We make play and leisure equipment and sell it from a catalogue to operators of shopping centres and fairs. They ask for a battery-driven robot ride: the rider sits in the robot's body, drives it about for a few minutes, and fires two toy guns that spin.

1. Rider: one child, or a parent with a small child, 120 kg together. Seat and footrest each take 1,200 N. It must not tip over when someone climbs on by the footrest.
2. Rough use: people hang on the arms. Allow 800 N at the front end of an arm, 300 N on a gun and a 200 N pull on a hand control.
3. Driving: a child can steer it. It turns round within a clear circle of 2.2 m, stays below 5 km/h, and climbs a 5 percent ramp fully laden.
4. Size: at most 1,600 mm wide, 1,300 long and 1,800 high. Empty mass at most 200 kg.
5. Supply: 24 V, with a rated output of 560 W for drive, lights and sound together. Four hours of use on a charge, riding half the time. It charges from our 24 V, 7 A charger, whose three-pole plug needs a 16 mm panel socket.
6. Place: smooth, dry floors, 0 to 40 °C.
7. Safety: one stop control takes the power from everything that moves. The ride halts by itself before an obstacle in front or behind. Moving ornaments have no hole of 5 mm or more.
8. Service: a battery or a drive motor is changed with hand tools, with the body left on.
9. Volume: 150 a year. It is a middle-priced product; cost matters, but looks and sturdiness sell it.
10. We are a small fabrication and plastics shop. Nobody here laminates by hand, and large tools must pay back on this volume.

## Design

**What the loads ask**

I size the drive at the brief's limits: 200 kg of ride and 120 kg of rider, 320 kg in all. Three cases rule the structure: 120 kg on the front edge of the footrest, 800 N at the tip of an arm, and a ramp's foot, where the floor bends under the wheels. Below, x is sideways from the middle, y runs to the back and z up from the floor.

**Two driven wheels, two sticks**

A steered wheel at the toes would stand 339 mm ahead of the driven axle. At 45 degrees of lock the arm's front corner would sweep a circle of 2.5 m, which is too wide. With one driven wheel in each foot and a stick for each, the ride turns about the middle of its axle. The farthest corner lies about 698 mm out and 668 ahead, so the circle is 1.9 m. Legs and feet are fixed covers.

**Four castors, and wheels that follow the floor**

Driven wheels with castors only at the heels would tip forward under a person on the footrest. I put a castor at each toe and heel, with 671 mm between their floor contacts.

Six rigid wheels fail at a ramp. With the bend under the axle, 360 mm ahead of the heel contacts, the floor drops away by 671 - 360 = 311 mm x 0.05 x 360/671 = 8.3 mm, and the tyres hang free. So each drive swings on a 12 mm pin, 125 mm ahead of its axle, with 12 mm of travel each way at the tyre.

The spring gives 21 N/mm x 18 mm = 378 N, at 95 mm above the pin. That is 378 x 95/125 = 287 N at the tyre; the drive's own weight brings it to about 405 N. At the ramp's foot about 305 N is left.

**Motors against the ramp**

Rolling resistance of 3 percent and the slope of 5 ask 0.08 x 320 x 9.81 = 251 N, or 15.7 N m at each 250 mm wheel. A 250 W wheelchair motor at 3,000 rpm gives 0.8 N m; through 32:1 at 75 percent that is 19 N m. It turns the wheel at 94 rpm, or 4.4 km/h, and the driver limits this to 4.2. Each tyre must grip with 126 N, a friction of 0.41 at 305 N: good on dry floors, where rubber gives 0.6 or more, doubtful on wet ones. The motor comes with a brake that closes when the current is off.

**A steel frame inside plastic**

Could the shells carry the arms? With 800 N at the tip, the three fixings between elbow and leg would take up to 3.2 kN each. On a 9 mm hole in a 4 mm wall that is 89 MPa, and polyethylene yields near 25. So steel carries people, and plastic gives the shape.

The frame is welded from 30 mm square S355 tube. If one step arm took 1,200 N at the turned-up front edge, 359 mm from its post, it would see 431 N m. With a 3 mm wall that is 174 MPa; with 2 mm, 231, too near the limit for a weld that people step on all day. The step arms, step posts, uprights, foot rails and middle ties therefore have 3 mm walls, and most others 2.

For the arms, a 40 x 80 x 2 beam is bolted across the rear uprights, and a spar of the same tube runs forward to each wrist. At its root the spar sees 800 N x 0.77 m = 620 N m, or 66 MPa. The worst place under this load is estimated at 160 MPa, still to be tested.

**Twelve hollow shells**

Injection tools for bodies this large don't pay back at 150 a year. Vacuum forming would need halves joined along every limb. Rotational moulding gives closed, hollow HDPE bodies from modest moulds: 4 mm walls, 5 in the seat tub. It asks for draft and generous radii. Holes are drilled in a jig and openings routed afterwards. The foot is symmetric, so one mould makes both feet.

HDPE grows far more than steel. Between the sole fixings, 859 mm apart, 20 K makes about 2.4 mm, or 1.2 at each end. The M6 screws have 2.5 mm of room each way in their sleeves. Each forearm is fixed at the wrist only; at the gun a plug slides in a steel tube, whose end stands 8 mm clear of the shell.

**Smaller pieces**

Brackets and trays are laser-cut, and most of them bent. Lenses are vacuum-formed acrylic, except the curved red shoulder lens, which is injection moulded. The stick grips, with their inner pockets, are sintered nylon.

**Guns that children hold**

A 12 V gearmotor turns each stainless drum at 200 rpm. The motor's shaft shouldn't carry a child, so a 16 mm spindle runs in its own acetal bush. With 300 N at the barrels' tips, 65 mm beyond the bush, it sees 49 MPa, and 83 in its 10 mm neck; stainless steel yields near 210. The bush's edge takes about 6 MPa, a tenth of what acetal bears. A rubber sleeve joins motor and spindle and slips at about 0.45 N m, which is 13 N at the drum's rim. The disc's holes are 4.5 mm and the barrels' bores 4.

**Supply, stops and cables**

Two sealed 12 V, 45 Ah batteries in series hold 1,080 Wh. They stand side by side under the seat, since castors and drives fill the feet. With the ride at its estimated 160 kg and a full load, level driving takes 0.03 x 280 x 9.81 x 1.17 m/s = 96 W, or 160 W at 60 percent efficiency. Half of that plus 55 W for lamps, sound and guns makes 540 Wh in four hours.

Two stop buttons, the belt switch and the brake release switch lie in one chain. Opening it takes the power from all four motors, and the brakes close unless their release is pulled. Ultrasonic sensors sit in both forearm tips and behind both elbows.

Cables run inside the shells, with a plug at each arm joint and hand holes under lenses and panels. Each motor cable has a loop in the leg, so that it can be plugged in below the foot; a releasable tie keeps the loop off the tyre.

**Assembly and service**

The frame is welded and coated, then gets its castors and power units. Legs and feet go on, and the drives are lifted in from below and pinned. Tub, arm beam, batteries, shoulders, arms and back follow; lenses, cushion and tread plate come last. The rider's stop button goes in from over the seat, since the tub's wing overhangs it, and its two screws need a short screwdriver.

For service the cushion pulls off its studs; once their leads and clamp are undone, the batteries lift out through a 344 x 268 mm hatch. With the ride jacked, the spring slackened and the pin out, a drive drops from its foot. The cable tie must be opened and the brake's release cable unhooked first, and both put back afterwards.

**Check against the brief**

- Seat, 1,200 N: met. The 12 mm board spans the hatch at about 15 MPa, and plywood breaks at 30 or more.
- Footrest, 1,200 N: to be tested on a front corner, where the step arms also twist; 174 MPa if one arm takes the whole load. That leaves out fatigue, which must be worked out for the arms' welds and for the screw holes in their upper walls.
- Tipping: to be tested. 120 kg on the front edge gives 280 N m about the toe castors. The empty ride holds 160 x 9.81 x 0.296 = 465, a margin of 1.7, with its centre of mass estimated. By this sum it doesn't go over, but the heels lift a little, because the drive springs also push up.
- Arm, 800 N: to be tested; estimate 160 MPa.
- Gun, 300 N: met in spindle and bush; the panel is to be tested.
- Hand control, 200 N: the grip holds, pressed on its lever with about 7 MPa where nylon yields near 45; the bought joystick and its plate's screws in the armrest are to be tested.
- Turning circle: met, 1.9 m.
- Speed: 4.2 km/h set. There is no speed sensor, so downhill speed is to be tested.
- Ramp: met on a dry floor, 15.7 of 19 N m.
- Size: met, about 1,430 x 1,160 x 1,600 mm.
- Mass: 160 kg estimated, to be weighed.
- Output: met. 560 W at 24 V is 23 A, and the batteries' breaker carries 50. Motors, lamps, sound and guns are rated at 2 x 250 + 55 = 555 W, and draw more than that because of losses: about 2 x 13 + 3 = 29 A.
- Four hours: to be tested; 540 of 1,080 Wh.
- Charger: met, with a 16 mm socket of three poles, rated at the charger's 24 V and 7 A.
- Temperature: fixings have room for it; to be tested.
- Stop control: met. Either button opens the whole chain. The attendant's is on the robot's back, where the rider can't reach it, so a second latching one sits in a yellow plate on the right armrest, 166 mm behind the stick. Some children will press it for fun, and an elbow may press it by mistake; both only stop the ride.
- Obstacles: missed. The sensors sit about 800 mm up and may miss low things, even a crouching child. More of them must go low into toes and heels, their number and reach to be found with a dummy of a crawling child, and at the foot of a ramp, which mustn't halt the ride.
- Holes: met, 4.5 mm at most.
- Service: met for the batteries, missed for a drive. For a drive the ride must also be lifted by about 350 mm, because the motor stands upright, plus the height of the lowered support under the drive. That takes a jack with a claw that fits under the floor ties, 20 mm above the floor, and lifts in steps. Stands under the ties must carry the ride before anyone reaches beneath it, and the support must hold the drive before its pin is drawn. Unhooking its brake cable through the hand hole in the thigh, about 300 mm away, is to be tested. Still to be worked out is a support that closes low and yet travels those 350 mm; its closed height sets the height of the stands and the jack's steps.
- Easy steering: to be tested with children.
- Volume and tools: nothing is laminated by hand. Whether price and tools suit 150 a year isn't shown; the moulds, and above all the red lens's injection tool, must be costed before release.

One more trade-off: the screw heads under the feet clear the floor by only 14 mm, so sills and cable covers are out of bounds.

The model below still lacks the low sensors, the service jack, the service stands and the drive's support. All of these hold up its release.

design.py (build123d, millimetres) builds the pieces and their assembly, and ends with product, the parts list, where each made piece names the folder of its shop programs. Part 1 of 5:

FILE: design.py
"""Rideable robot for children: a sculpted body on a steel chassis, steered on two driven wheels by two sticks."""
from functools import cache
from math import cos, dist, hypot, radians, sin, sqrt, tan

from build123d import *
from build123d.topology.shape_core import SkipClean
from OCP.BRep import BRep_Builder  # OCP is build123d's own kernel
from OCP.BRepBuilderAPI import BRepBuilderAPI_MakeEdge, BRepBuilderAPI_MakeFace, BRepBuilderAPI_MakeSolid, BRepBuilderAPI_MakeVertex, BRepBuilderAPI_MakeWire
from OCP.gp import gp_Pnt
from OCP.TopoDS import TopoDS, TopoDS_Shell

# x to the robot's left, y to its back, z up. Handed pieces are described for the left side.


# ---------------------------------------------------------------- sculpting
# The shells are built up as a pattern maker builds a master: masses are added and carved, each with its blend.
# A mass is a function that gives the distance to its face (negative inside), and the box that it lies in.
FACET = 0.2  # a master is taken off in facets that stand off it by twice this at most


def box_of(points, grow):
    return [min(p[i] for p in points) - grow for i in range(3)], [max(p[i] for p in points) + grow for i in range(3)]


def both(points, axis=0):
    """The points and their mirror images."""
    return [*points, *(tuple(-v if i == axis else v for i, v in enumerate(p)) for p in points)]


def block(corners, radius):
    """The convex block between these corners, its edges rounded."""
    faces = ConvexPolyhedron(corners).faces()
    planes = [(*f.normal_at(), f.normal_at().dot(f.center()) - radius) for f in faces]

    def distance(x, y, z):
        over, most = 0.0, -1e3
        for a, b, c, d in planes:
            v = a * x + b * y + c * z - d
            if v > 0:
                over += v * v
            elif v > most:
                most = v
        return (sqrt(over) if over else most) - radius
    return distance, box_of(corners, 0)


def bar(path, r0, r1=None):
    """A round bar along a path, with ball ends, tapering from r0 to r1."""
    grow = ((r1 or r0) - r0) / max(len(path) - 1, 1)
    legs = [(*a, *(v - u for u, v in zip(a, b)), dist(a, b) ** 2 or 1, r0 + k * grow) for k, (a, b) in enumerate(zip(path, path[1:] or path))]

    def distance(x, y, z):
        least = 1e3
        for ax, ay, az, dx, dy, dz, square, r in legs:
            u, v, w = x - ax, y - ay, z - az
            t = (u * dx + v * dy + w * dz) / square
            t = 0 if t < 0 else 1 if t > 1 else t
            d = hypot(u - t * dx, v - t * dy, w - t * dz) - r - t * grow
            if d < least:
                least = d
        return least
    return distance, box_of(path, max(r0, r1 or 0))


def slab(plane, outline, low, high, radius=0, flare=0):
    """An outline (corners, or a circle's radius) on a plane, from low to high; flare: degrees by which it widens downward."""
    (ox, oy, oz), (ux, uy, uz), (vx, vy, vz), (wx, wy, wz) = plane.origin, plane.x_dir, plane.y_dir, plane.z_dir
    corners = outline if isinstance(outline, list) else [(a * outline, b * outline) for a in (-1, 1) for b in (-1, 1)]
    sides = [(*a, b[0] - a[0], b[1] - a[1], dist(a, b) ** 2) for a, b in zip(corners, corners[1:] + corners[:1])]
    lean, upright = sin(radians(flare)), cos(radians(flare))

    def distance(x, y, z):
        x, y, z = x - ox, y - oy, z - oz
        u, v, w = x * ux + y * uy + z * uz, x * vx + y * vy + z * vz, x * wx + y * wy + z * wz
        if corners is outline:
            least, sign = 1e9, 1
            for ax, ay, dx, dy, square in sides:
                p, q = u - ax, v - ay
                t = (p * dx + q * dy) / square
                t = 0 if t < 0 else 1 if t > 1 else t
                d = hypot(p - t * dx, q - t * dy)
                if d < least:
                    least = d
                if (q >= 0) != (q >= dy) and p < dx * q / dy:
                    sign = -sign
            side = least * sign
        else:
            side = hypot(u, v) - outline
        a, b = side * upright - (high - w) * lean + radius, max(w - high, low - w) + radius
        return (hypot(a, b) if a > 0 < b else max(a, b)) - radius
    return distance, box_of([tuple(plane.from_local_coords((*c, w))) for c in corners for w in (low, high)], (high - low) * max(lean, 0) / upright)


def column(rows):
    """A body lofted along z through rows (z, x0, x1, y0, y1, n); n: 2 an ellipse, 4 nearly square. It runs on past its last rows."""
    table = [[u + (v - u) * (z - a[0]) / (b[0] - a[0]) for u, v in zip(a[1:], b[1:])] for a, b in zip(rows, rows[1:]) for z in range(a[0], b[0])]
    for _ in range(2):
        table = [[sum(c) / len(c) for c in zip(*table[k - min(k, 20, len(table) - 1 - k):k + min(k, 20, len(table) - 1 - k) + 1])] for k in range(len(table))]

    def distance(x, y, z):
        s = min(max(z - rows[0][0], 0), len(table) - 1.001)
        k, t = int(s), s % 1
        x0, x1, y0, y1, n = [u + (v - u) * t for u, v in zip(table[k], table[k + 1])]
        a, b = (x1 - x0) / 2, (y1 - y0) / 2
        u, v = abs(x - x0 - a) / a + 1e-9, abs(y - y0 - b) / b
        size = (u ** n + v ** n) ** (1 / n)
        return (size - 1) / hypot((u / size) ** (n - 1) / a, (v / size) ** (n - 1) / b)
    return distance, None


def behind(point, normal):
    """All that lies behind a plane."""
    a, b, c = Vector(normal).normalized()
    d = a * point[0] + b * point[1] + c * point[2]
    return lambda x, y, z: a * x + b * y + c * z - d, None


def flowing(path, times=2):
    """A path or outline with its corners rounded off; it is closed if it ends where it starts."""
    for _ in range(times):
        cut = [tuple(u + (v - u) * t for u, v in zip(a, b)) for a, b in zip(path, path[1:]) for t in (0.25, 0.75)]
        path = cut + cut[:1] if path[0] == path[-1] else [path[0], *cut[1:-1], path[-1]]
    return path[:-1] if path[0] == path[-1] else path


def face_at(origin, normal, up=(0, 0, 1)):
    """A plane whose y points up."""
    return Plane(origin, Vector(up).cross(Vector(normal)), normal)


class Master:
    """A sculpted master. twin: the axis across which it is symmetric; only its plus side is described."""

    def __init__(self, twin=None):
        self.steps, self.twin = [], twin

    def step(self, how, mass, blend, size=0):
        distance, box = mass
        low, high = box or ([-9e3] * 3, [9e3] * 3)
        reach = blend + (60 if how == "+" else 25 if how == "-" else 0)
        self.steps.append((how, distance, blend, size, *(v - reach for v in low), *(v + reach for v in high)))

    def add(self, mass, blend=1):
        self.step("+", mass, blend)

    def carve(self, mass, blend):
        self.step("-", mass, blend)

    def trim(self, mass, blend):
        self.step("&", (mass[0], None), blend)

    def emboss(self, zone, height, flank):
        """Raises the face inside a zone, or sinks it."""
        self.step("^", zone, flank, height)

    def seat(self, plane, outline, flank, depth=40):
        """Makes the face flat where something is screwed on."""
        self.step("=", slab(plane, outline, -depth, depth), flank, behind(tuple(plane.origin), plane.z_dir)[0])

    def distance(self, x, y, z):
        x, z, f = abs(x) if self.twin == "x" else x, abs(z) if self.twin == "z" else z, 200.0
        for how, mass, k, size, x0, y0, z0, x1, y1, z1 in self.steps:
            if x0 < x < x1 and y0 < y < y1 and z0 < z < z1:
                d = mass(x, y, z)
                if how == "+":
                    h = k - abs(f - d)
                    f = (f if f < d else d) - (h * h / (4 * k) if h > 0 else 0)
                elif how in "-&":
                    d = -d if how == "-" else d
                    h = k - abs(f - d)
                    f = (f if f > d else d) + (h * h / (4 * k) if h > 0 else 0)
                elif d < k:
                    t = min(1 - d / k, 1)
                    f += t * t * (3 - 2 * t) * (-size if how == "^" else size(x, y, z) - f)
        return f

    def drop(self, start, way):
        """Where a line first meets the face."""
        point, way = Vector(start), Vector(way).normalized()
        for _ in range(200):
            point += way * min(self.distance(*point) * 0.6, 10)
        return point

    def take_off(self, start, pitch=8):
        """Takes the face off as a net, with a knot in each cell of a grid that it runs through. start: a point inside."""
        once = cache(self.distance)
        sample = cache(lambda i, j, k: once((abs(i + 0.5) if self.twin == "x" else i + 0.5) * pitch, (j + 0.5) * pitch, (abs(k + 0.5) if self.twin == "z" else k + 0.5) * pitch))
        around = cache(lambda i, j, k: [[(sample(a, b, k - 1), sample(a, b, k), sample(a, b, k + 1)) for b in (j - 1, j, j + 1)] for a in (i - 1, i, i + 1)])
        quads = net_of(sample, [int(v // pitch) for v in start])
        number = {cell: k for k, cell in enumerate({cell: 0 for quad in quads for cell in quad})}
        quads = [[number[cell] for cell in quad] for quad in quads]
        ring = [[] for _ in number]
        for quad in quads:
            for k in range(4):
                ring[quad[k]].append(quad[k - 1])
        at = [tuple((c + 1) * pitch for c in cell) for cell in number]
        for even in (True, True, True, False):
            at, self.normals = zip(*(onto_face(around, pitch, mean([point, *(at[k] for k in near)]) if even else point) for point, near in zip(at, ring)))
        self.points, self.facets = at, []
        for a, b, c, d in quads:
            self.facets += [(a, b, c), (a, c, d)] if self.sag(a, c) + dist(at[a], at[c]) / 20 < self.sag(b, d) + dist(at[b], at[d]) / 20 else [(a, b, d), (b, c, d)]
        return self.thin_out()

    def sag(self, a, b):
        """How far the face stands off the straight line between two knots."""
        (x, y, z), (u, v, w), m, n = self.points[a], self.points[b], self.normals[a], self.normals[b]
        return (abs(m[0] * (u - x) + m[1] * (v - y) + m[2] * (w - z)) + abs(n[0] * (u - x) + n[1] * (v - y) + n[2] * (w - z))) / 8

    def sound(self, facet):
        """A facet is no sliver, and lies as the face does at its corners."""
        a, b, c = (self.points[k] for k in facet)
        x, y, z = square_to(a, [(b, c)])
        short, middle, long = sorted((dist(a, b), dist(b, c), dist(c, a)))
        return short + middle > 1.01 * long and long < 14 * short and all(x * u + y * v + z * w > 0.93 for u, v, w in (self.normals[k] for k in facet))

    def thin_out(self):
        """Takes out the knots that the shape doesn't need. What is flat stays flat."""
        at, out = self.points, self.normals
        fan = [{} for _ in at]
        for facet in self.facets:
            for k in range(3):
                fan[facet[k]][facet[k - 2]] = facet[k - 1]
        level = [all(self.sag(a, b) < 3e-4 for b in near) for a, near in enumerate(fan)]
        rank = [level[a] + all(level[b] for b in (a, *near)) for a, near in enumerate(fan)]
        for limit, longest in ((0.2, 25), (0.4, 35), (0.7, 45), (1, 60), (1.5, 70), (2, 70), (2, 70)):
            moved = set()
            for a, near in enumerate(fan):
                for b in [] if a in moved else sorted(near, key=lambda b: self.sag(a, b) + dist(at[a], at[b]) / 500)[:3]:
                    if rank[a] == rank[b] or rank[a] > rank[b] > 0:
                        new = [(b, c, d) for c, d in near.items() if b not in (c, d)]
                        if len(near.keys() & fan[b].keys()) == 2 and all(self.sag(b, c) < limit * FACET and dist(at[b], at[c]) < longest * (1 + (rank[a] > 1)) for _, c, _ in new if c != near[b]) and all(map(self.sound, new)):
                            for c in near:
                                del fan[c][a]
                            for facet in new:
                                for k in range(3):
                                    fan[facet[k]][facet[k - 2]] = facet[k - 1]
                            moved.update(near)
                            fan[a] = {}
                            break
            for a, b in [(a, b) for a, near in enumerate(fan) for b in near if a < b]:
                c, d = fan[a].get(b), fan[b].get(a)
                if c is not None and d not in fan[c] and self.sag(c, d) + dist(at[c], at[d]) / 2000 < self.sag(a, b) + dist(at[a], at[b]) / 2000 and self.sound((a, d, c)) and self.sound((b, c, d)):
                    del fan[a][b], fan[b][a]
                    fan[a][d], fan[d][c], fan[c][a], fan[b][c], fan[c][d], fan[d][b] = c, a, d, d, b, c
        self.facets = [(a, b, c) for a, near in enumerate(fan) for b, c in near.items() if a < min(b, c)]
        self.normals = [near and mitred(out[a], [square_to(at[a], [(at[b], at[c])]) for b, c in near.items()]) or out[a] for a, near in enumerate(fan)]
        return self

    def shell(self, depth=0, size=1):
        """The master's face, or the one that lies a wall's depth inside it."""
        builder, shell, edges = BRep_Builder(), TopoDS_Shell(), {}
        corner = cache(lambda k: BRepBuilderAPI_MakeVertex(gp_Pnt(*(size * (p - depth * n) for p, n in zip(self.points[k], self.normals[k])))).Vertex())
        builder.MakeShell(shell)
        for a, b, c in self.facets:
            for ends in ((a, b), (b, c), (c, a)):
                edges[ends] = TopoDS.Edge(edges[ends[::-1]].Reversed()) if ends[::-1] in edges else BRepBuilderAPI_MakeEdge(*map(corner, ends)).Edge()
            builder.Add(shell, BRepBuilderAPI_MakeFace(BRepBuilderAPI_MakeWire(edges[a, b], edges[b, c], edges[c, a]).Wire(), True).Face())
        shell.Closed(True)
        return shell

    def hollow(self, wall):
        return Solid(BRepBuilderAPI_MakeSolid(self.shell(), TopoDS.Shell(self.shell(wall).Reversed())).Solid())


def mean(points):
    return tuple(sum(c) / len(points) for c in zip(*points))


def square_to(point, ring):
    """The outward direction at a knot of a net."""
    x, y, z = point
    a = b = c = 0.0
    for (px, py, pz), (qx, qy, qz) in ring:
        px, py, pz, qx, qy, qz = px - x, py - y, pz - z, qx - x, qy - y, qz - z
        a, b, c = a + py * qz - pz * qy, b + pz * qx - px * qz, c + px * qy - py * qx
    size = hypot(a, b, c) or 1
    return a / size, b / size, c / size


def mitred(way, normals):
    """The outward direction at a knot, lengthened so that a wall is as thick under each facet round it."""
    for _ in range(8):
        way = mean([[v + w * (1 - way[0] * n[0] - way[1] * n[1] - way[2] * n[2]) for v, w in zip(way, n)] for n in normals])
    return way


def net_of(sample, start):
    """The four cells round each edge of the grid that the face crosses."""
    (i, j, k), filled = start, set()
    inside = lambda *corner: sample(*corner) < 0 or corner in filled
    while inside(i, j, k + 1):
        k += 1
    while True:
        quads, cells, seen, pinches = [], [(i, j, k)], {(i, j, k)}, set()
        for x, y, z in cells:
            here, ways = inside(x, y, z), ((1, 0, 0), (0, 1, 0), (0, 0, 1))
            for w in range(3):
                (a, b, c), (d, e, f), (g, h, m) = ways[w], ways[w - 2], ways[w - 1]
                if inside(x + a, y + b, z + c) != here:
                    quad = [(x, y, z), (x - d, y - e, z - f), (x - d - g, y - e - h, z - f - m), (x - g, y - h, z - m)]
                    quads.append(quad if here else quad[::-1])
                    if inside(x + d, y + e, z + f) != here == inside(x + a + d, y + b + e, z + c + f):
                        pinches.add((x + a, y + b, z + c) if here else (x, y, z))
                if len({inside(x + p * d + q * g, y + p * e + q * h, z + p * f + q * m) for p in (0, 1) for q in (0, 1)}) > 1 and (x - a, y - b, z - c) not in seen:
                    seen.add((x - a, y - b, z - c)), cells.append((x - a, y - b, z - c))
                if (x + a, y + b, z + c) not in seen and len({inside(x + a + p * d + q * g, y + b + p * e + q * h, z + c + p * f + q * m) for p in (0, 1) for q in (0, 1)}) > 1:
                    seen.add((x + a, y + b, z + c)), cells.append((x + a, y + b, z + c))
        if not pinches:
            return quads
        filled |= pinches


def onto_face(around, pitch, point):
    """A point moved onto the face, which runs smoothly between the samples, and the outward direction there."""
    cell = [int(v // pitch) for v in point]
    (u0, u1, u2, u), (v0, v1, v2, v), (w0, w1, w2, w) = [((1 - t) ** 2 / 2, 0.5 + t - t * t, t * t / 2, t) for t in (p / pitch - c for p, c in zip(point, cell))]
    rows = []
    for (a, b, c), (d, e, f), (g, h, i) in around(*cell):
        p, q, r = a * w0 + b * w1 + c * w2, d * w0 + e * w1 + f * w2, g * w0 + h * w1 + i * w2
        a, b, c = a * v0 + d * v1 + g * v2, b * v0 + e * v1 + h * v2, c * v0 + f * v1 + i * v2
        rows.append((p * v0 + q * v1 + r * v2, (q - p) * (1 - v) + (r - q) * v, (b - a) * (1 - w) + (c - b) * w))
    off, dy, dz = [a * u0 + b * u1 + c * u2 for a, b, c in zip(*rows)]
    dx = (rows[1][0] - rows[0][0]) * (1 - u) + (rows[2][0] - rows[1][0]) * u
    slope = hypot(dx, dy, dz)
    move = max(-0.5, min(0.5, off / slope)) * pitch / slope
    return (point[0] - move * dx, point[1] - move * dy, point[2] - move * dz), (dx / slope, dy / slope, dz / slope)


# ---------------------------------------------------------------- the skin
WALL, TUB_WALL = 4, 5
JOINT = 1.5  # between two shells
TUBE, TUBE_WALL, TUBE_R, TIE_Z = 30, 2, 3, 35
SOLE, FOOT_X, AXLE_Y = TIE_Z + TUBE / 2 + JOINT, 395, -70
SKIRT, FOOT_WIDEST = 39, SOLE + 14  # the toe's skirt hangs below the sole, round the chassis
CHASSIS_ROOM = [(300, -526), (300, -480), (180, -480), (180, -212), (300, -212), (300, 460)]
TOE_DECK, MID_DECK, HEEL_DECK = 257, 170, 203
DECK = [(-700, TOE_DECK), (-305, TOE_DECK), (-225, MID_DECK), (75, MID_DECK), (130, HEEL_DECK), (500, HEEL_DECK)]  # the foot's top, (y, z), on which the leg stands
TUB_SIDE = [(236, 590), (250, 720), (345, 885)]  # (x, z)
TUB_TOP = [(372, 1360), (310, 1398), (255, 1432), (205, 1452), (165, 1415), (130, 1398)]
TUB_BACK, WING_X, SEAT_Z, ARMREST_Z, BACKREST_Y = 132, 372, 866, 1012, 98
HIP_X, HIP_TOP, THIGH_TOP = 400, 885, 686
ELBOW_Y, ELBOW_Z, ELBOW_X = 0, 795, 674
ARM_X, ARM_Z, WRIST_Y, GUN_X, GUN_Y = 520, 816, -335, 440, -556
WRIST_GAP = 4  # the forearm rides on steel and is free of the elbow
POD_CENTRE, POD_R, POD_TILT = (400, 6, 1140), 285, -3
POD_PLACE = Pos(POD_CENTRE) * Rot(POD_TILT, 0, 0)
POD_RIM = [(2, 105, 280), (-2, 180, 220), (-4, 226, 120), (-4, 236, 0), (-4, 236, -105), (70, 234, -150), (150, 218, -98), (205, 184, -58), (262, 105, -58), (282, 0, -58)]
RED_RISE, RED_RECESS = 16, 9  # the red lens: degrees above the pod's equator; depth of the lamp's seat under it
SIDE, FRONT = Plane.YZ, Plane.XZ

# Seats: the flat places where something is screwed on.
HEEL_LAMP = face_at((378, 281, 350), (0, 1, 0.12))
THIGH_LAMP = face_at((522, -22, 570), (1, 0, 0))
KNEE_LAMP = face_at((358, -252, 553), (0, -1, 0.1))
RING_LAMP = face_at((ELBOW_X, ELBOW_Y, ELBOW_Z), (1, 0, 0))
ELBOW_DOME = face_at((ARM_X, 170, ELBOW_Z), (0, 1, 0))
REAR_SENSOR = face_at((626, 122, 802), (0.12, 1, 0))
RED_LENS = Plane(POD_PLACE * Rot(0, -RED_RISE, 0) * SIDE.location)  # its origin is the pod's centre
RED_LAMP = RED_LENS.offset(POD_R - RED_RECESS)
WING_LAMP = face_at((322, -168, 1240), (-1, -0.24, 0))
UPPER_LENS = face_at((0, 322, 1410), (0, 1, 1))
LOWER_LENS = face_at((0, 370, 1198), (0, 1, -0.4))
CONSOLE_SLOPE = 0.28
CONSOLE = face_at((0, 240, 885), (0, 1, -CONSOLE_SLOPE))
SPEAKER = face_at((208, 276, 1366), (0.38, 0.68, 0.63))
TAIL_DOME = face_at((176, 246, 692), (0.3, 0.7, 0.85))
BACKREST = face_at((0, BACKREST_Y, 1200), (0, -1, 0))
DISPLAY = face_at((0, -360, 690), (0, -1, 0))
STICK = Plane((354, -316, ARMREST_Z))
RIDER_STOP = Plane((-328, -150, ARMREST_Z))  # on the right armrest only
GUN = face_at((GUN_X, GUN_Y, ARM_Z), (0, -1, 0), (1, 0, 0))
FRONT_SENSOR = face_at((656, -738, ARM_Z), (0, -1, 0))
SHIELD = face_at((688, -480, ARM_Z), (1, 0.04, 0), (0, 1, 0))
ARM_LAMPS = face_at((584, -452, ARM_Z + 188), (0.75, 0, 0.66), (0, 1, 0))
LEVEL = Pos(0, 0, -ARM_Z)  # the forearm is built about its own middle

# Outlines on the seats: the right half, running upward.
SHIELD_OUTLINE = [(0, -214), (79, -130), (22, 232)]
GUN_OUTLINE = [(78, -34), (78, 0), (46, 120), (20, 150)]
THIGH_OUTLINE = [(32, -126), (104, -22), (104, 92)]
UPPER_OUTLINE = [(0, -116), (78, -106), (94, 106)]
LOWER_OUTLINE = [(92, -112), (130, -66), (78, 92)]
CONSOLE_OUTLINE = [(92, -164), (118, -128), (118, 20), (150, 30), (186, 172)]


def grown(outline, by):
    """An outline with each side moved outward; it runs anticlockwise."""
    out = []
    for a, b, c in zip(outline[-1:] + outline, outline, outline[1:] + outline[:1]):
        n, m = [((q[1] - p[1]) / dist(p, q), (p[0] - q[0]) / dist(p, q)) for p, q in ((a, b), (b, c))]
        out.append(tuple(v + by * (i + j) / (1 + n[0] * m[0] + n[1] * m[1]) for v, i, j in zip(b, n, m)))
    return out


def full(half):
    """A symmetric outline from its right half, which runs upward."""
    return [*half, *((-u, v) for u, v in half[::-1] if u)]


def pod_rim():
    """The path of the light strip round a shoulder pod."""
    return [tuple((POD_PLACE * Pos(p)).position) for p in flowing([*((x, -y, z) for x, y, z in POD_RIM), *POD_RIM[-2::-1]], 1)]


def under_deck(lift):
    return slab(SIDE, grown([(-700, -100), (500, -100), *DECK[::-1]], lift), -999, 999)


def beside_tub(gap):
    return slab(FRONT, grown(full([*TUB_SIDE, (WING_X, 900), *TUB_TOP]), gap), -999, 999)


@cache
def foot_master():
    m = Master("x")
    skirt = [(0, -586), (106, -576), (194, -488), (230, -384), (238, -275), (224, -228), (0, -228)]
    m.add(slab(Plane.XY, flowing(full(skirt) + skirt[:1], 1), 0, 112, 20, 11))  # toe: the lower tier
    m.add(column([(60, -208, 208, -534, -70, 2.6), (158, -208, 208, -534, -70, 2.6), (178, -200, 200, -516, -80, 2.6), (205, -190, 190, -490, -95, 2.5), (240, -170, 170, -442, -110, 2.6), (280, -166, 166, -420, -110, 2.7)]), 6)
    m.emboss(bar(flowing([(0, -522, 172), (100, -504, 172), (178, -418, 180), (200, -300, 186), (196, -240, 190)], 1), 2), -8, 18)  # crease round the toe cap
    m.add(block(both([(236, -246, 0), (232, -176, 0), (204, -232, 164), (202, -184, 164)]), 16), 14)  # instep rib
    m.add(block(both([(244, -166, 0), (244, -44, 0), (230, -156, 110), (230, -60, 110), (192, -144, 176), (192, -76, 176)]), 18), 12)
    m.add(block(both([(206, -300, 0), (202, 200, 0), (174, -300, 190), (170, 200, 190)]), 16), 12)  # waist
    m.add(block(both([(228, 84, 0), (228, 250, 0), (194, 358, 0), (90, 396, 0), (208, 92, 118), (208, 250, 118), (180, 340, 118), (90, 374, 118)]), 18), 12)  # heel
    m.add(block(both([(196, 110, 0), (190, 250, 0), (160, 335, 0), (80, 362, 0), (176, 120, 230), (172, 250, 230), (146, 315, 230), (70, 340, 230)]), 24), 12)
    for top, tip, r in (((80, -526, 130), (92, -570, 44), 45), ((160, -452, 132), (182, -482, 44), 43), ((202, -308, 136), (230, -312, 44), 43), ((204, -106, 136), (226, -106, 44), 36),
                        ((192, 180, 134), (216, 180, 44), 36), ((158, 322, 134), (172, 330, 44), 34), ((0, 358, 128), (0, 376, 44), 32)):
        m.add(bar([top, tuple(a + (b - a) * t for a, b, t in zip(top, tip, (0.95, 0.95, 0.4))), tip], 15, r), 18)  # claws
    m.trim(under_deck(0), 16)
    foot = Master("x")
    foot.add((lambda x, y, z: m.distance(x, y, max(z, FOOT_WIDEST)) + 0.06 * max(FOOT_WIDEST - z, 0), None))  # draft below the parting
    foot.trim(behind((0, 0, SKIRT), (0, 0, -1)), 16)
    foot.carve(slab(Plane.XY, full(CHASSIS_ROOM), -20, SOLE, 6, 20), 12)
    return foot.take_off((0, 0, 100))


@cache
def leg_master():
    m, x = Master(), FOOT_X
    m.add(column([(160, x - 176, x + 176, -424, 196, 3), (260, x - 162, x + 158, -412, 190, 2.9), (330, x - 164, x + 146, -380, 184, 2.8), (400, x - 174, x + 136, -338, 184, 2.8), (470, 214, 520, -288, 186, 2.9),
                  (550, 208, 506, -252, 188, 3), (640, 196, 496, -232, 176, 3.2), (760, 170, 490, -218, 156, 4.2), (900, 170, 500, -200, 150, 5)]))
    cuff = [(-420, 425), (-330, 392), (20, 178), (90, 165), (130, 250), (130, 420), (-100, 520), (-330, 470)]
    m.emboss(slab(SIDE, cuff, 0, 800), 11, 18)  # shin armour, with its sloping lower edge
    m.emboss(slab(FRONT, [(x - 95, 200), (x + 95, 200), (x + 85, 350), (x - 95, 350)], 250, 500), 4, 12)  # ankle plate
    for side, up in ((-55, 340), (40, 340), (-40, 292), (55, 292)):
        m.emboss(bar([(x + side, -300, up), (x + side, -450, up)], 3), -4, 16)
    for side in (-1, 1):
        m.add(bar([(x + side * 144, -112, 225), (x + side * 150, -112, 160)], 28), 16)
        m.add(slab(face_at((x - 4 + side * 190, 56, 250), (side, 0, 0.08)), 70, -70, 0, 20, 8), 10)  # ankle discs
        m.emboss(bar([(x - 4 + side * 194, 28, 215), (x - 4 + side * 188, 88, 285)], 1), -3, 14)
    m.add(block([(272, 100, 150), (498, 100, 150), (283, 304, 150), (488, 304, 150), (276, 100, 446), (484, 100, 446), (292, 272, 424), (464, 272, 424), (286, 200, 446), (474, 200, 446)], 22), 16)  # heel box
    m.emboss(bar([(320, 186, 486), (430, 186, 486)], 3), 6, 18)
    armour = [(-330, 590), (-215, 582), (-75, 442), (35, 442), (140, 612), (260, 636), (260, 960), (-330, 960)]
    m.emboss(slab(SIDE, armour, 0, 800), 13, 14)  # thigh armour, over the recessed band
    m.emboss(slab(SIDE, grown(armour, 46), 0, 800), -5, 10)
    for low, high in ((150, 300), (-300, -100)):
        m.emboss(slab(FRONT, [(150, 676), (334, 684), (350, 772), (150, 800)], low, high), -6, 20)  # hip dents; they run out to the inner side
    m.seat(HEEL_LAMP, 68, 16)
    m.seat(THIGH_LAMP, grown(full(THIGH_OUTLINE), 12), 24)
    m.seat(KNEE_LAMP, 30, 20)
    m.carve(under_deck(JOINT), 18)
    m.carve(slab(FRONT, [(HIP_X, THIGH_TOP), (900, THIGH_TOP), (900, 1200), (HIP_X, 1200)], -999, 999), 14)  # ledge for the elbow
    m.carve(beside_tub(JOINT), 14)
    m.trim(behind((0, 0, HIP_TOP), (0, 0, 1)), 14)
    return m.take_off((x, 0, 400))


@cache
def elbow_master():
    m = Master()
    m.add(block([(x, y, z) for y in (WRIST_Y - 40, -60) for x, z in ((380, 725), (380, 870), (470, 915), (590, 915), (628, 850), (628, 750), (580, 700), (460, 700))], 24))  # link
    m.add(block([(x, y, z) for x, y in ((360, -100), (360, 160), (560, 152), (620, 90), (620, -100)) for z in (688, 940)], 56), 20)
    m.add(slab(RING_LAMP, 124, -170, 0, 9), 20)  # barrel
    m.add(slab(ELBOW_DOME, 68, -90, 0, 12, 14), 16)
    m.add(bar([(462, 134, 780), (424, 150, 866)], 36, 20), 14)  # ear
    m.seat(REAR_SENSOR, 24, 22)
    m.seat(ELBOW_DOME, 62, 10, 22)
    m.trim(behind((HIP_X + JOINT, 0, 0), (-1, 0, 0)), 14)
    m.trim(behind((0, WRIST_Y + WRIST_GAP, 0), (0, -1, 0)), 14)
    m.carve(slab(FRONT, [(300, HIP_TOP), (626, HIP_TOP), (660, 930), (660, 1000), (300, 1000)], -999, 999), 14)
    m.carve(slab(FRONT, [(300, 600), (570, 600), (540, THIGH_TOP + 3), (300, THIGH_TOP + 3)], -999, 999), 14)
    return m.take_off((ARM_X, 0, ELBOW_Z))


@cache
def shoulder_master():
    m, place = Master(), lambda points: [tuple((POD_PLACE * Pos(p)).position) for p in points]
    tilted = lambda plane: Plane(POD_PLACE * plane.location)
    m.add(bar([POD_CENTRE], POD_R))
    m.add(slab(tilted(SIDE), flowing(full([(232, -300), (232, 110), (185, 226), (70, 286)]) + [(232, -300)]), -100, 50, 40), 30)
    m.add(block(place(both([(-60, 232, -200), (150, 224, -200), (-60, 230, 60), (110, 222, 40)], 1)), 40), 20)
    for way in (-1, 1):
        m.trim(behind(*place([(60, way * 232, 0)]), Plane(POD_PLACE).z_dir * 0.04 + Vector(0.08, way, 0)), 24)
    patch = [(30, -80), (90, -100), (162, -68), (168, 0), (82, 186), (30, 170), (30, -80)]
    m.emboss(slab(tilted(FRONT), flowing(patch), -400, 400), -7, 12)
    for way in (-1, 1):
        m.emboss(bar(place([(104, way * 180, -28), (104, way * 280, -28)]), 2), -4, 16)
    m.emboss(bar(place([(sqrt(POD_R ** 2 - y * y - z * z), y, z) for y, z in flowing([(-190, 170), (-100, 204), (100, 204), (190, 170)])]), 1), -3, 14)  # seam over the red lens
    m.emboss(bar(place([(105, -60, 258), (105, 60, 258)]), 20), 14, 90)  # crown
    m.trim(behind(tuple(RED_LAMP.origin), RED_LAMP.z_dir), 4)
    m.add(bar(pod_rim(), 21), 14)  # rim
    m.add(bar(place([(2, -105, 280), (8, -50, 294), (8, 50, 294), (2, 105, 280)]), 21), 14)
    m.add(bar(place([(12, -36, 310), (12, 36, 310)]), 25), 16)  # knob
    hem = slab(tilted(FRONT), [(-120, -130), (-10, -130), (45, -154), (92, -150), (160, -108), (214, -72), (360, -68), (360, 500), (-120, 500)], -400, 400)[0]
    m.trim((lambda x, y, z: hem(x, y, z + 0.07 * (230 - hypot(y, 20))), None), 12)  # the underside is crowned for draft
    m.add(block([(x, y, z) for z, rows in ((830, ((320, -185), (584, -150), (618, -80), (618, 80), (580, 148), (320, 166))), (1100, ((320, -195), (590, -150), (636, -70), (636, 90), (590, 160), (320, 185)))) for x, y in rows], 44), 18)  # upper arm
    m.add(block([(600, -110, 1090), (600, 120, 1090), (662, -86, 1090), (662, 100, 1090), (600, -75, 965), (600, 70, 965), (654, -58, 985), (654, 58, 985)], 14), 12)  # its pad
    m.trim(behind((WING_X + JOINT, 0, 0), (-1, 0, 0)), 16)
    m.trim(behind((0, 0, HIP_TOP + 2), (0, 0, -1)), 14)
    return m.take_off((500, 0, 1200))


CRESCENT = [(470, -100), (470, 100), (506, 146), (458, 188), (462, 238), (530, 228), (588, 192), (624, 126), (640, 60), (640, -100)]


@cache
def forearm_master():
    m, level = Master("z"), lambda plane: Plane(LEVEL * plane.location)
    m.add(slab(FRONT, flowing(CRESCENT + CRESCENT[:1], 1), 280, 640, 22))  # armour, with a horn at each end
    m.carve(block([(x, y, z) for x, y in ((400, -490), (515, -462), (515, -400), (400, -372)) for z in (120, 300)], 10), 30)
    m.trim(behind((560, -326, 170), (0.5, 1, 0.45)), 50)
    m.add(block([(x, y, z) for y in (WRIST_Y + 50, -640) for x, z in both([(396, 84), (462, 136), (630, 120)], 1)], 14), 14)  # sleeve
    m.trim(behind((540, -606, 85), (-0.26, -1, 0.38)), 18)  # claw: its face slopes back to the horns
    m.trim(behind((600, -614, 0), (-0.1, -1, 0)), 18)
    m.carve(slab(level(GUN), grown(full([(86, -140), *GUN_OUTLINE[1:]]), 26), 0, 80, 0, -8), 12)  # recess for the gun
    shield = [(628, -614, 114), (692, -612, 102), (634, -750, 16), (678, -750, 14), (636, -228, 58), (680, -226, 42), (610, -330, 100), (698, -716, 10)]
    m.add(block(both(shield, 2), 16), 12)
    m.carve(slab(FRONT, [(300, -300), (636, -300), (636, 300), (300, 300)], 100, -WRIST_Y), 18)  # room for the elbow's link
    m.emboss(bar([(428, -415, 110), (428, -495, 110)], 6), -6, 14)  # vent scoop
    m.seat(level(SHIELD), grown(full(SHIELD_OUTLINE), 8), 14, 16)
    m.seat(level(ARM_LAMPS), full([(22, -84), (22, 84)]), 16, 20)
    m.trim(behind(tuple(FRONT_SENSOR.origin), FRONT_SENSOR.z_dir), 10)
    return m.take_off((ARM_X, -450, 0), 7)


@cache
def tub_master():
    m = Master("x")
    m.add(slab(FRONT, full([*TUB_SIDE, (345, 950)]), -TUB_BACK - 50, 290, 24))  # seat box
    m.add(block(both([(84, -250, 603), (84, -360, 604), (82, -250, 920), (82, -360, 920)]), 14), 10)  # pommel
    m.add(block(both([(82, -300, 920), (80, -408, 920), (80, -408, 826), (82, -350, 780), (82, -300, 780)]), 14), 8)
    m.carve(block(both([(290, -500, SEAT_Z), (284, 100, SEAT_Z), (298, -500, 1100), (292, 100, 1100)]), 24), 18)
    m.add(block([(x - 0.012 * y * (x < 300), y, z) for y in (-280, 200) for x, z in ((283, 880), (336, 880), (400, 946), (400, 1060), (289, 1060))], 14), 10)  # armrest
    m.add(block([(293, -392, 1060), (422, -388, 1060), (422, -240, 1060), (292, -240, 1060), (296, -388, 888), (352, -388, 888), (422, -386, 962), (422, -250, 962), (352, -250, 888), (292, -250, 888)], 14), 2)
    m.trim(behind((0, 0, ARMREST_Z), (0, 0, 1)), 14)
    back = Master()
    back.add(slab(Plane.XY, full([(400, 30), (400, 200)]) + [(-300, 68), (-212, BACKREST_Y), (212, BACKREST_Y), (300, 68)], 840, 1520))  # backrest
    back.trim(slab(FRONT, full([(240, 800), (290, 880), (400, 1010), (400, 1340), *TUB_TOP]), -999, 999), 18)
    m.add((back.distance, ([0, 30, 840], [400, 200, 1460])), 18)
    wing = [(130, 980), (130, 1410), (30, 1462), (-95, 1448), (-195, 1380), (-250, 1260), (-232, 1172), (-135, 1152), (-50, 1115), (-50, 980)]
    lobe = Master()
    lobe.add(slab(SIDE, flowing(wing + wing[:1], 1), 200, 460))
    bulge = bar([(960, -10, 1230), (960, -10, 1100)], 660)[0]
    lobe.trim((lambda x, y, z: bulge(x + 0.02 * max(y, 0), min(y, -10), z), None), 26)
    lobe.emboss(bar([(312, -120, 1320), (312, -50, 1372), (312, 40, 1378)], 2), -4, 16)
    lobe.seat(WING_LAMP, 70, 22)
    m.add((lobe.distance, ([290, -250, 970], [400, 140, 1460])), 14)  # wing, the inner face of the shoulder
    m.carve(slab(SIDE, [(-246, 800), (300, 800), (300, 1600), (-400, 1600), (-400, 1080), (-246, 1080)], WING_X, 600, 10), 18)
    m.trim(behind((0, TUB_BACK, 0), (0, 1, 0)), 14)
    return m.take_off((0, 0, 700), 9)


@cache
def back_master():
    m, front = Master("x"), TUB_BACK + JOINT
    outline = [(130, 532), (196, 560), (230, 600), (250, 720), (345, 885), (WING_X, 905), (WING_X, 1372), (330, 1412), (235, 1478), (165, 1556), (125, 1590), (0, 1600)]
    m.add(slab(FRONT, grown(full(outline), 40), -170, 0))  # waist and crest
    m.add(block(both([(110, 196, 1585), (150, 232, 1470), (300, 180, 1420), (110, 100, 1585), (300, 100, 1420)]), 14), 20)
    m.add(block(both([(356, 120, 1400), (356, 268, 1294), (116, 440, 1254), (116, 208, 1496), (116, 120, 1500), (356, 238, 1160), (238, 316, 1046), (356, 130, 1040), (116, 300, 1046)]), 12), 14)  # shoulder blades
    m.add(block(both([(120, 420, 1262), (238, 316, 1046), (340, 140, 1090), (220, 140, 1000), (200, 140, 1300)]), 14), 14)  # spine
    m.add(block(both([(238, 304, 1080), (140, 198, 700), (340, 140, 1090), (220, 140, 700)]), 14), 20)
    m.carve(block([(x, y + 200 * out, z) for out in (0, 1) for x, y, z in both([(96 + 30 * out, 413, 1306), (200 + 60 * out, 312, 1052)])], 4), 16)
    m.add(block(both([(122, 234, 1498), (124, 404, 1328), (122, 408, 1296), (140, 200, 1290), (130, 180, 1498)]), 14), 12)  # hump
    m.add(block(both([(240, 140, 730), (242, 244, 660), (186, 296, 650), (90, 274, 694), (150, 200, 716), (216, 140, 600), (196, 235, 585), (140, 140, 530), (125, 246, 535)]), 24), 18)  # tail
    m.trim(slab(FRONT, full(outline), -999, 999), 14)
    hood = Master()
    hood.add(slab(Plane.XY, full([(WING_X, 40), (WING_X, 300)]) + [(-300, 74), (-190, 94), (0, 98), (190, 94), (300, 74)], 1380, 1700))
    hood.trim(behind((0, 100, 1500), (0, -1, 0.7)), 20)
    hood.emboss(slab(FRONT, full([(115, 1412), (185, 1462), (100, 1445), (0, 1440)]), -140, -40), 5, 12)  # brow
    hood.carve(slab(FRONT, grown(full([(480, 500), (480, 1300), *TUB_TOP]), 3), -999, 999), 16)
    hood.trim(behind((276, 0, 0), (1, 0, 0)), 20)
    hood.add(behind((0, front, 0), (0, -1, 0)), 4)
    m.trim((hood.distance, None), 14)
    for plane, seat, flank, depth in ((LOWER_LENS, grown(full(LOWER_OUTLINE), 14), 20, 24), (UPPER_LENS, grown(full(UPPER_OUTLINE), 12), 12, 18), (SPEAKER, 76, 20, 24),
                                      (CONSOLE, grown(full(CONSOLE_OUTLINE), 14), 20, 36), (TAIL_DOME, 67, 16, 26)):
        m.seat(plane, seat, flank, depth)
    return m.take_off((0, 200, 1200), 9)


# ---------------------------------------------------------------- layout
LOW, HIGH = (Align.CENTER, Align.CENTER, Align.MIN), (Align.CENTER, Align.CENTER, Align.MAX)
ALONG_Y, HALF_TURN, UPRIGHT, OVER = Rot(0, 0, 90), Rot(0, 0, 180), Rot(0, -90, 0), Rot(180, 0, 0)


def spots(seat, points, height=0):
    """Places on a seat."""
    return [(seat.location if isinstance(seat, Plane) else seat) * Pos(u, v, height) for u, v in points]


def circle_of(radius, count, first=45):
    return [(radius * cos(radians(first + 360 * k / count)), radius * sin(radians(first + 360 * k / count))) for k in range(count)]


def corners_of(u, v):
    return both(both([(u, v)]), 1)


def sides(places):
    """Places on the left side, and then their twins on the right."""
    flip = lambda v: Vector(-v.X, v.Y, v.Z)
    planes = [p if isinstance(p, Plane) else Plane(p) for p in places]
    return [p.location for p in planes] + [Plane(flip(p.origin), -flip(p.x_dir), flip(p.z_dir)).location for p in planes]


def lifted(places, height):
    return [place * Pos(0, 0, height) for place in places]


def facing(normal, *points):
    """Places whose z points this way."""
    return [face_at(point, normal, (0, 1, 0) if normal[:2] == (0, 0) else (0, 0, 1)).location for point in points]


# Chassis
LIGHT, HEAVY, DEEP = (TUBE, TUBE, TUBE_WALL, TUBE_R), (TUBE, TUBE, 3, 4), (40, 80, 2, 4)  # tubes: width, height, wall, corner radius
TIE_LENGTH, TIE_YS, LADDER_X, LADDER_Y = 1070, (-503, 356), 94, 100
RAIL_XS = (240, 520)
FLOOR_TOP, RUNG_Z = TIE_Z + TUBE / 2, 425
STEP_Z, STEP_BACK, STEP_HALF, STEP_CLIP, STEP_CORNER = 460, -280, 250, 90, 24
LIP_Y, LIP_L, LIP_RISE, LIP_R = -562, 60, 18, 50  # the step's front edge turns up
STEP, LIP, LIP_BEND = Pos(0, 0, STEP_Z), Pos(0, LIP_Y, 0) * Rot(-LIP_RISE, 0, 0), LIP_R * tan(radians(LIP_RISE / 2))
RIM_H, RIM_T, TREAD_T = 25, 3, 3
RIB_Y, FRONT_RIB_Y, LIP_BRACKET_XS = -400, -535, (70, 210)
TREAD_CELL, TREAD_FIRST, TREAD_BAR, TREAD_W, TREAD_PITCH, TREAD_H = (70, 60), -518, 38, 3, 13, 1.2  # the pattern is embossed, three bars to a cell
FRONT_Y, SEAT_X, TRAY_Z = -245, 193, 625  # the frame in the seat box
SEAT_RAIL_Z, SEAT_RAIL_Y = SEAT_Z - TUB_WALL - TUBE / 2, (FRONT_Y + LADDER_Y) / 2
TUB_BOLT_Y, BELT_Y, SHIM_T = -200, 26, 1.5
KICK_SIZE, KICK_T, KICK_SCREWS = (2 * LADDER_X + TUBE, 124), 2, corners_of(LADDER_X, 42)
KICK = face_at((0, FRONT_Y - TUBE / 2, TUB_SIDE[0][1] - 2 - KICK_SIZE[1] / 2), (0, -1, 0))
SWITCH_PLATE, SWITCH_SIZE, SWITCH_X = face_at((0, LADDER_Y + 8, 505), (0, 1, 0)), (2 * LADDER_X - TUBE, 50), 52
SOLE_BOLT_X, SOLE_WASHER_T = 45, 3
TREAD_SCREWS = both([(LADDER_X, -310), (230, RIB_Y), (230, FRONT_RIB_Y)])

# The arms' steel: a beam across the uprights, and on each side a spar to the wrist and a nose tube to the gun
BEAM_Y, BEAM_Z, BEAM_BOLTS = LADDER_Y - TUBE / 2 - DEEP[0] / 2, SEAT_RAIL_Z - TUBE / 2 - DEEP[1] / 2, (-25, 25)
SPAR_X, SPAR_CAP_T, NOSE_D, NOSE_WALL, NOSE_GAP = 495, 10, 40, 2, 12
WRIST, WRIST_D, WRIST_BOLTS, WRIST_PLUG_U = face_at((SPAR_X, WRIST_Y + JOINT, BEAM_Z), (0, 1, 0)), 136, circle_of(56, 6, 150)[:5], 46
NOSE_PLUG_D, NOSE_PLUG_L, NOSE_V, NOSE_SCREW_OFF, NOSE_TAP_L = 35, 50, SPAR_X - GUN_X, 9, 10  # the plug slides in the nose tube as the forearm grows with heat

# Running gear
WHEEL_D, WHEEL_W, PLATE_T, PLATE_R = 250, 75, 5, 5
GEARBOX = face_at((340, AXLE_Y, WHEEL_D / 2), (1, 0, 0))  # its mounting face, on the axle
GEAR_RATIO, WORM_X, WORM_Z, GEAR_BOLTS = 32, 45, -38, corners_of(35, 35)
SHAFT_D, HUB_FROM, HUB_TO, KEY_SIZE, KEY_L = 20, 17, 62, 6, 32
MOTOR_D, CAN_FROM, CAN_TO, BRAKE_L, TERMINAL = 76, 66, 206, 32, (-6, 180)
BRACKET_HALF, BRACKET_LEG, BRACKET_TOP, PLUG_H, BRAKE_LEVER = 110, 70, 195, 35, (-28, 32)
CASTOR_X, CASTOR_YS, CASTOR_D, CASTOR_H, CASTOR_TRAIL, CASTOR_BOLTS, BRIDGE_W = sum(RAIL_XS) / 2, (-409, 262), 80, 108, 28, corners_of(40, 30), 110
TOE_CASTORS, HEEL_CASTORS = [[Pos(side * CASTOR_X, y, CASTOR_H) * Rot(0, 0, -90) for side in (1, -1)] for y in CASTOR_YS]
CASTORS = TOE_CASTORS + HEEL_CASTORS

# The frame stands on its four castors. Each drive swings on a pin ahead of its wheel, 12 up and 12 down, and a spring presses its tyre on the floor:
# With 120 kg on the flat of the step the ride stays level; on the lip's edge the heels rise, but each braked tyre keeps about 250 N, and the margin against tipping is 1.7.
# For service the ride is jacked by its floor ties, and with the pin out a drive drops from its foot.
PIVOT_Y, PIVOT_D, PIVOT_L, PIVOT_CHAMFER, PIVOT_BORE, KEEPER_AT, SWING = AXLE_Y - BRACKET_HALF - TUBE / 2, 12, 330, 1, 12.2, 157.5, 5.5
CAP_T, PIVOT_BUSH_D, PIVOT_FLANGE, END_PLAY = 8, 14, 1, 1
SPRING = face_at((305, AXLE_Y - BRACKET_HALF, 130), (0, -1, 0))  # where it bears on the bracket; its rod lies in a slot there
SPRING_WIRE, SPRING_D, SPRING_COILS, SPRING_FREE, SPRING_FITTED = 5, 38, 8.5, 108, 90  # 21 N/mm; its nut is wound up once the drive is in
ROD_D, ROD_L, ROD_END, ROD_SLOT, STOP_GAP, SEAT_T, LUG_AT, LUG_T, LUG_W = 10, 250, -30, 14, 10, 3, 190, 10, 40

# Supply and controls
BATTERY_SIZE, BATTERY_X, BATTERY_Y, POLE = (165, 197, 170), 86, -68, (55, 75)
PAD_SIZE, PAD_GAP = (120, 12), 5  # foam pads of 8 on tray and clamp, drawn as squeezed, take up batteries that are 2 over or under their size
TRAY_T, TRAY_LIP, TRAY_INSIDE, CLAMP_INSIDE = 3, 25, BATTERY_X + BATTERY_SIZE[0] / 2 + PAD_GAP, BATTERY_SIZE[1] / 2 + PAD_GAP
BATTERY_TOP = TRAY_Z + TRAY_T + BATTERY_SIZE[2]
CLAMP_HOLES = both([(50, 0)])
CLAMP_RODS = [(0, BATTERY_Y + u) for u, _ in CLAMP_HOLES]
GEAR_Y, GEAR_SCREWS, GEAR_FLANGE = FRONT_Y + 30, both([(0, 30)], 1), 3.5
POWER_GEAR = {"driver": (-72, 140, 34), "contactor": (40, 50, 56), "converter": (122, 64, 26)}  # x, width, height
FUSE_BOX, FUSE_SIZE = Pos(0, BATTERY_Y, BATTERY_TOP + TRAY_T), (40, 30)  # on the batteries' clamp, right under the cushion
PANEL = face_at((0, TUB_BACK + JOINT + WALL, 880), (0, 1, 0))  # the board tray, behind the console
PANEL_SIZE, PANEL_T, PANEL_BOLTS, STANDOFF_H = (172, 256), 3, both([(60, -112), (60, -4)]), 8
BOARD_SIZE, BOARD_T, BOARD_V, BOARD_SCREWS = (160, 112), 1.6, 66, corners_of(75, 51)
BOARD = PANEL.location * Pos(0, BOARD_V, STANDOFF_H)
MODULES = {"sound": (36, 70, 16), "radio": (-40, 40, 12)}  # across the tray, width, height
MODULE_V, MODULE_FLANGE = -60, 3.5
PLUGS = {"supply": (-64, -48), "coil": (-50, -48), "release": (-36, -48), "belt": (-24, -48), "stop": (-12, -48), "driver": (2, -48), "start": (16, -48), "display": (30, -48), "radio": (44, -48), "sound": (60, -48),
         "screen": (0, 48), "back lamps": (17, 48), "rider stop": (36, 48),
         **{f"{side} {name}": (way * u, v) for side, way in (("left", -1), ("right", 1)) for name, u, v in (("stick", 66, -32), ("front sensor", 70, -18), ("rear sensor", 70, -4), ("gun", 70, 10), ("arm lamps", 70, 24), ("pod lamps", 58, 48))}}

# Sticks and guns
STICK_PLATE, STICK_T, STICK_SCREWS, STICK_RANGE = (108, 116), 2, corners_of(38, 44), 25
STOP_PLATE, STOP_SCREWS, STOP_WAY = (44, 70), both([(0, 27)], 1), 34  # no hand gets into the armrest, so the button's nut is tightened on its plate and goes in through this hole
BASE_D, BASE_L, BASE_SCREWS, BALL_D, PIVOT_Z, LEVER_D, LEVER_TOP = 58, 55, circle_of(25, 4), 40, -6, 12, 56
LEVER_BORE, WELL_D, WELL_FLOOR = 6, 32, -50  # the buttons' leads run down the hollow lever into a well in the base
GRIP = [(20, 0, 22, 24), (34, -1, 27, 31), (62, -5, 30, 37), (86, -10, 29, 35), (102, -16, 32, 46), (116, -18, 31, 46), (124, -17, 24, 34)]  # z, y, width, depth
GRIP_PIN = Pos(0, -6.5, 44) * UPRIGHT  # it lies in a groove across the lever's wall, clear of the leads
TRIGGER, THUMB = face_at((0, -29, 87), (0, -1, -0.3)), Plane((0, -18, 124))
GUN_T, GUN_SCREWS, TARGET_V, TARGET_HOLE = 3, [*both([(64, -10)]), (0, 139)], 90, 16
DRUM_D, DRUM_WALL, DRUM_FROM, DRUM_TO, MUZZLE_T = 68, 2, 4, 94, 4
BARREL_D, BARREL_WALL, BARREL_L, BARRELS, PERFORATIONS, SMALL_HOLE = 10, 3, 27, circle_of(22, 6, 30), circle_of(24, 6, 0), 4.5  # no hole in a gun takes a child's finger
BUSH_D, BUSH_TO, BUSH_RECESS_D, BUSH_TAPPED, BUSH_TAP_L = 58, 52, 30, corners_of(23, 8), 12
SPINDLE_D, SPINDLE_BAR, SPINDLE_FROM, SPINDLE_PLAY, GROOVE_D, GROOVE_W, GROOVE_Z = 16, 20, 6.5, 0.1, 15.2, 1.1, 8  # the groove is DIN 471's
GUN_MOTOR_OFF, GUN_SHAFT_D, GUN_SHAFT_L = 7, 6, 21
SLIP_BORE, SLIP_L, SLIP_SQUEEZE = 11, 12, 0.3  # a rubber sleeve couples motor and spindle: it gives sideways, and slips at about 0.45 N m when the drum is held
GUN_MOTOR_SCREWS = [(u, v + GUN_MOTOR_OFF) for u, v in circle_of(15.5, 6, 30) if abs(u) > 1]

# Lenses, panels and their screws
LENS_T, WIDE_LENS_T, CONSOLE_T, PANE_T, CREST_T = 2.2, 2.3, 3.2, 3, 1.5
NUT_HOLE, NUT_SINK, TRIM_SINK, CLEAR = 6, 7, 9, 5  # for M4 rivet nuts, their heads in steel and in plastic, and their screws
ROUND_D, ROUND_SCREWS, RING_D, RING_SCREWS, RIDGE = 112, circle_of(49, 4), 228, circle_of(107, 4), (62, 98, 32)
THIGH_SCREWS = [(0, -114), *both([(93, 81)])]
UPPER_SCREWS, LOWER_SCREWS = both([(68, -96), (82, 95)]), both([(87, -102), (70, 82)])
CONSOLE_SCREWS = both([(86, -155), (109, 12), (173, 162)])
SCREEN, SCREEN_SIZE, SCREEN_BLOCK = (0, 100), (96, 52), 24
BUTTON_U, BUTTON_V, RIB_VS, CONSOLE_RIB = 36, -116, (-116, -48, 2), 20
RED_OUTLINE = [(104, -92), (112, -22), (150, -4), (206, 24), (150, 74), (70, 90)]
RED_SCREWS = both([(94, -80), (184, 26)])
SHIELD_SCREWS = [(0, -192), *both([(63, -128)]), (0, 218)]
CREST_OUTLINE = [(96, -148), (142, -164), (186, -118), (180, -80), (138, -50), (88, 112), (106, 146), (100, 170)]
CREST_V, CREST_RING, CREST_SCREWS = 48, 76, [(u, v + 48) for u, v in circle_of(67, 6, 30)]
CREST_STUDS, CREST_STUD_D = [*both([(86, 154), (140, -146), (168, -100)]), (0, -134)], 8  # flush studs hold the plate's edges down
DISPLAY_SIZE, DISPLAY_T, DISPLAY_SCREWS = (104, 124), 4, corners_of(45, 55)
SPEAKER_SCREWS, SPEAKER_HOLE, GRILLE_T = circle_of(57, 4, 0), 72, 3
SENSOR_HOLE, MARKER_HOLE, ARM_LAMP_VS, STRIP_D = 19, 16, (-62, -21, 21, 62), 13
CLIP_R, STUD_D = 8, 6
LAMP_SIZE, LAMP_HOLE, LAMP_PADS, WIRE_HOLE = (18, 40), 4.5, 15, 11  # a lamp board lies under each lens

# The seat
SEAT_OUTLINE = [(78, -404), (78, -284), (254, -284), (254, -2), (175, -2), (175, 62)]
BOARD_PLY, FOAM_T, COVER_T = 12, 25, 1
SEAT_STUDS, SEAT_STUD_D = both([(228, -140), (228, -30)]), 10  # the cushion pulls off its hatch without a tool
BELT_LEAD = (240, BELT_Y - 6)


def on_pod(points, radius=POD_R):
    """Places on the pod's sphere, as seen square to the red lens."""
    return [RED_LENS.location * face_at(way * radius, way, (0, 1, 0)).location for way in (Vector(u, v, sqrt(POD_R ** 2 - u * u - v * v)) / POD_R for u, v in points)]


# Each shell is bolted to the one before it, into rivet nuts. The places are those of the nuts, on the left side
# Where the shells close a loop with the frame (sole, waist and hip) the bolts float by 2.5 to 3 each way, under wide washers, for shrinkage and heat.
FLOAT_HOLE, FLOAT_WASHER, RIVET_HEAD = 12, 25, 16
HIP_SLOPE = Vector(TUB_SIDE[1][1] - TUB_SIDE[2][1], 0, TUB_SIDE[2][0] - TUB_SIDE[1][0]).normalized()
SOLE_NUTS = facing((0, 0, -1), *((FOOT_X + side * SOLE_BOLT_X, y, SOLE) for y in TIE_YS for side in (-1, 1)))
ANKLE_NUTS = facing((0, 0, -1), *((FOOT_X + side * 45, y, z + JOINT) for y, z in ((-348, TOE_DECK), (225, HEEL_DECK)) for side in (-1, 1)))
WAIST_NUTS = spots(face_at(Vector(TUB_SIDE[1][0], 0, TUB_SIDE[1][1]) - HIP_SLOPE * JOINT, HIP_SLOPE), [(140, 42), (60, 42)])
HIP_NUTS = facing((1, 0, 0), (HIP_X, -62, 836), (HIP_X, -62, 754), (HIP_X, 44, 726))
WRIST_NUTS = spots(WRIST, WRIST_BOLTS, -JOINT)
WING_NUTS = facing((1, 0, 0), (WING_X, -66, 1262), (WING_X, 70, 1256), (WING_X, 6, 1152))
BLADE_NUTS = facing((0, 1, 0), (SPEAKER.origin.X, TUB_BACK, SPEAKER.origin.Z))
PANEL_NUTS = spots(PANEL, PANEL_BOLTS, -JOINT - WALL)

# Ways for the beam, the cables and a hand
ARM_WAY, POD_WAY, BLADE_WAY, TAIL_WAY = (-16, 768), (-20, 1330), (334, 1200), (40, 690)
BEAM_HOLE, HAND_HOLE, HARNESS_HOLE, HARNESS_HEAD = 100, 100, 22, (30, 34)
THIGH_HAND, SHOULDER_HAND, FOREARM_HAND = THIGH_LAMP.location * Pos(0, -22), RED_LAMP.location * Pos(0, -28), SHIELD.location * Pos(0, -40)  # each under a lens or panel
LOOP_SEAT, MOTOR_LEAD_D, LOOP_TIE_H = THIGH_LAMP.location * Pos(-62, 20), 8, 9.5  # beside the hand hole, a tie holds the motor cable's loop off the tyre
LOOP_TIE = LOOP_SEAT * Pos(0, 0, -WALL) * OVER
HIP_PLUG, POD_PLUG = facing((1, 0, 0), (HIP_X, *ARM_WAY), (WING_X, *POD_WAY))  # the harness parts at each joint of an arm
WRIST_PLUG = WRIST.location * Pos(-WRIST_PLUG_U, 0, PLATE_T)
VENT = (120, 1340)  # high in the tub's back: the batteries' gas leaves by the seam
SOLE_OPENING, DECK_OPENING = (150, -482, 335, 40), (138, -208, 62, 20)  # half the width, from, to, corner radius
WRIST_OPENING = (WRIST_D / 2 + 5, -WRIST_D / 2 - 5, WRIST_D / 2 + 5, 40)
FLOOR_OPENING, HATCH, CONSOLE_OPENING = (214, -266, 118, 8), (172, -226, 42, 8), (90, -139, 129, 8)

ELBOW_LAMPS = [*spots(RING_LAMP.location * Rot(0, 0, 90), both([(sum(RIDGE[:2]) / 2, 0)])), ELBOW_DOME.location * Pos(-14, 0)]
LEG_LAMPS, BACK_LAMPS = [THIGH_LAMP.location * Pos(0, 48) * ALONG_Y, HEEL_LAMP.location], [LOWER_LENS.location, UPPER_LENS.location]
POD_LAMP = RED_LAMP.location * Pos(0, 40) * ALONG_Y
MARKERS, ELBOW_LENS = spots(ARM_LAMPS, [(0, v) for v in ARM_LAMP_VS]), ELBOW_DOME.location * Rot(0, 0, 45)

# What is screwed to each shell, into flush rivet nuts: its lamp boards, and its trim (places, thickness under the screws' heads).
LAMPS_ON = {"leg": LEG_LAMPS, "elbow": ELBOW_LAMPS, "shoulder": [POD_LAMP], "forearm": [], "tub": sides([WING_LAMP]), "back": BACK_LAMPS + sides([TAIL_DOME])}
TRIM_ON = {"leg": [(spots(HEEL_LAMP, ROUND_SCREWS), LENS_T), (spots(THIGH_LAMP, THIGH_SCREWS), WIDE_LENS_T)],
           "elbow": [(spots(RING_LAMP, RING_SCREWS) + spots(ELBOW_LENS, ROUND_SCREWS), LENS_T)],
           "shoulder": [(on_pod(RED_SCREWS), PANE_T)],
           "forearm": [(spots(SHIELD, SHIELD_SCREWS), PANE_T), (spots(GUN, GUN_SCREWS), GUN_T)],
           "tub": [(sides(spots(WING_LAMP, ROUND_SCREWS)), LENS_T), (sides(spots(STICK, STICK_SCREWS)), STICK_T), (spots(RIDER_STOP, STOP_SCREWS), STICK_T), (spots(DISPLAY, DISPLAY_SCREWS), DISPLAY_T), (spots(BACKREST, CREST_SCREWS), CREST_T + PANE_T)],
           "back": [(spots(UPPER_LENS, UPPER_SCREWS) + spots(LOWER_LENS, LOWER_SCREWS), WIDE_LENS_T), (spots(CONSOLE, CONSOLE_SCREWS), CONSOLE_T), (sides(spots(TAIL_DOME, ROUND_SCREWS)), LENS_T),
                    (sides(spots(SPEAKER, SPEAKER_SCREWS)), GRILLE_T)]}
TRIM_NUTS_ON = {shell: [place for places, _ in trim for place in places] + LAMPS_ON[shell] for shell, trim in TRIM_ON.items()}


def on_face(master, start, way):
    """Where a line meets a master, and the way outward there."""
    point = master.drop(start, way)
    return point, Vector(*(master.distance(*(point + step)) - master.distance(*(point - step)) for step in (Vector(4, 0, 0), Vector(0, 4, 0), Vector(0, 0, 4)))).normalized()


@cache
def pod_strip():
    """Half the line of the light strip on a pod's rim, about the pod's centre: points on the face, and the way outward."""
    line, pod = [], Plane(POD_PLACE)
    for x, y, z in flowing([*POD_RIM, (POD_RIM[-2][0], -POD_RIM[-2][1], POD_RIM[-2][2])], 1)[:-2]:
        start = pod.from_local_coords(Vector(x, y, z) + Vector(x + 40, y, max(z - 110, 0)).normalized() * 50)
        point, out = on_face(shoulder_master(), start, pod.from_local_coords((x, y, z)) - start)
        line.append((pod.to_local_coords(point), pod.to_local_coords(pod.origin + out)))
    return line
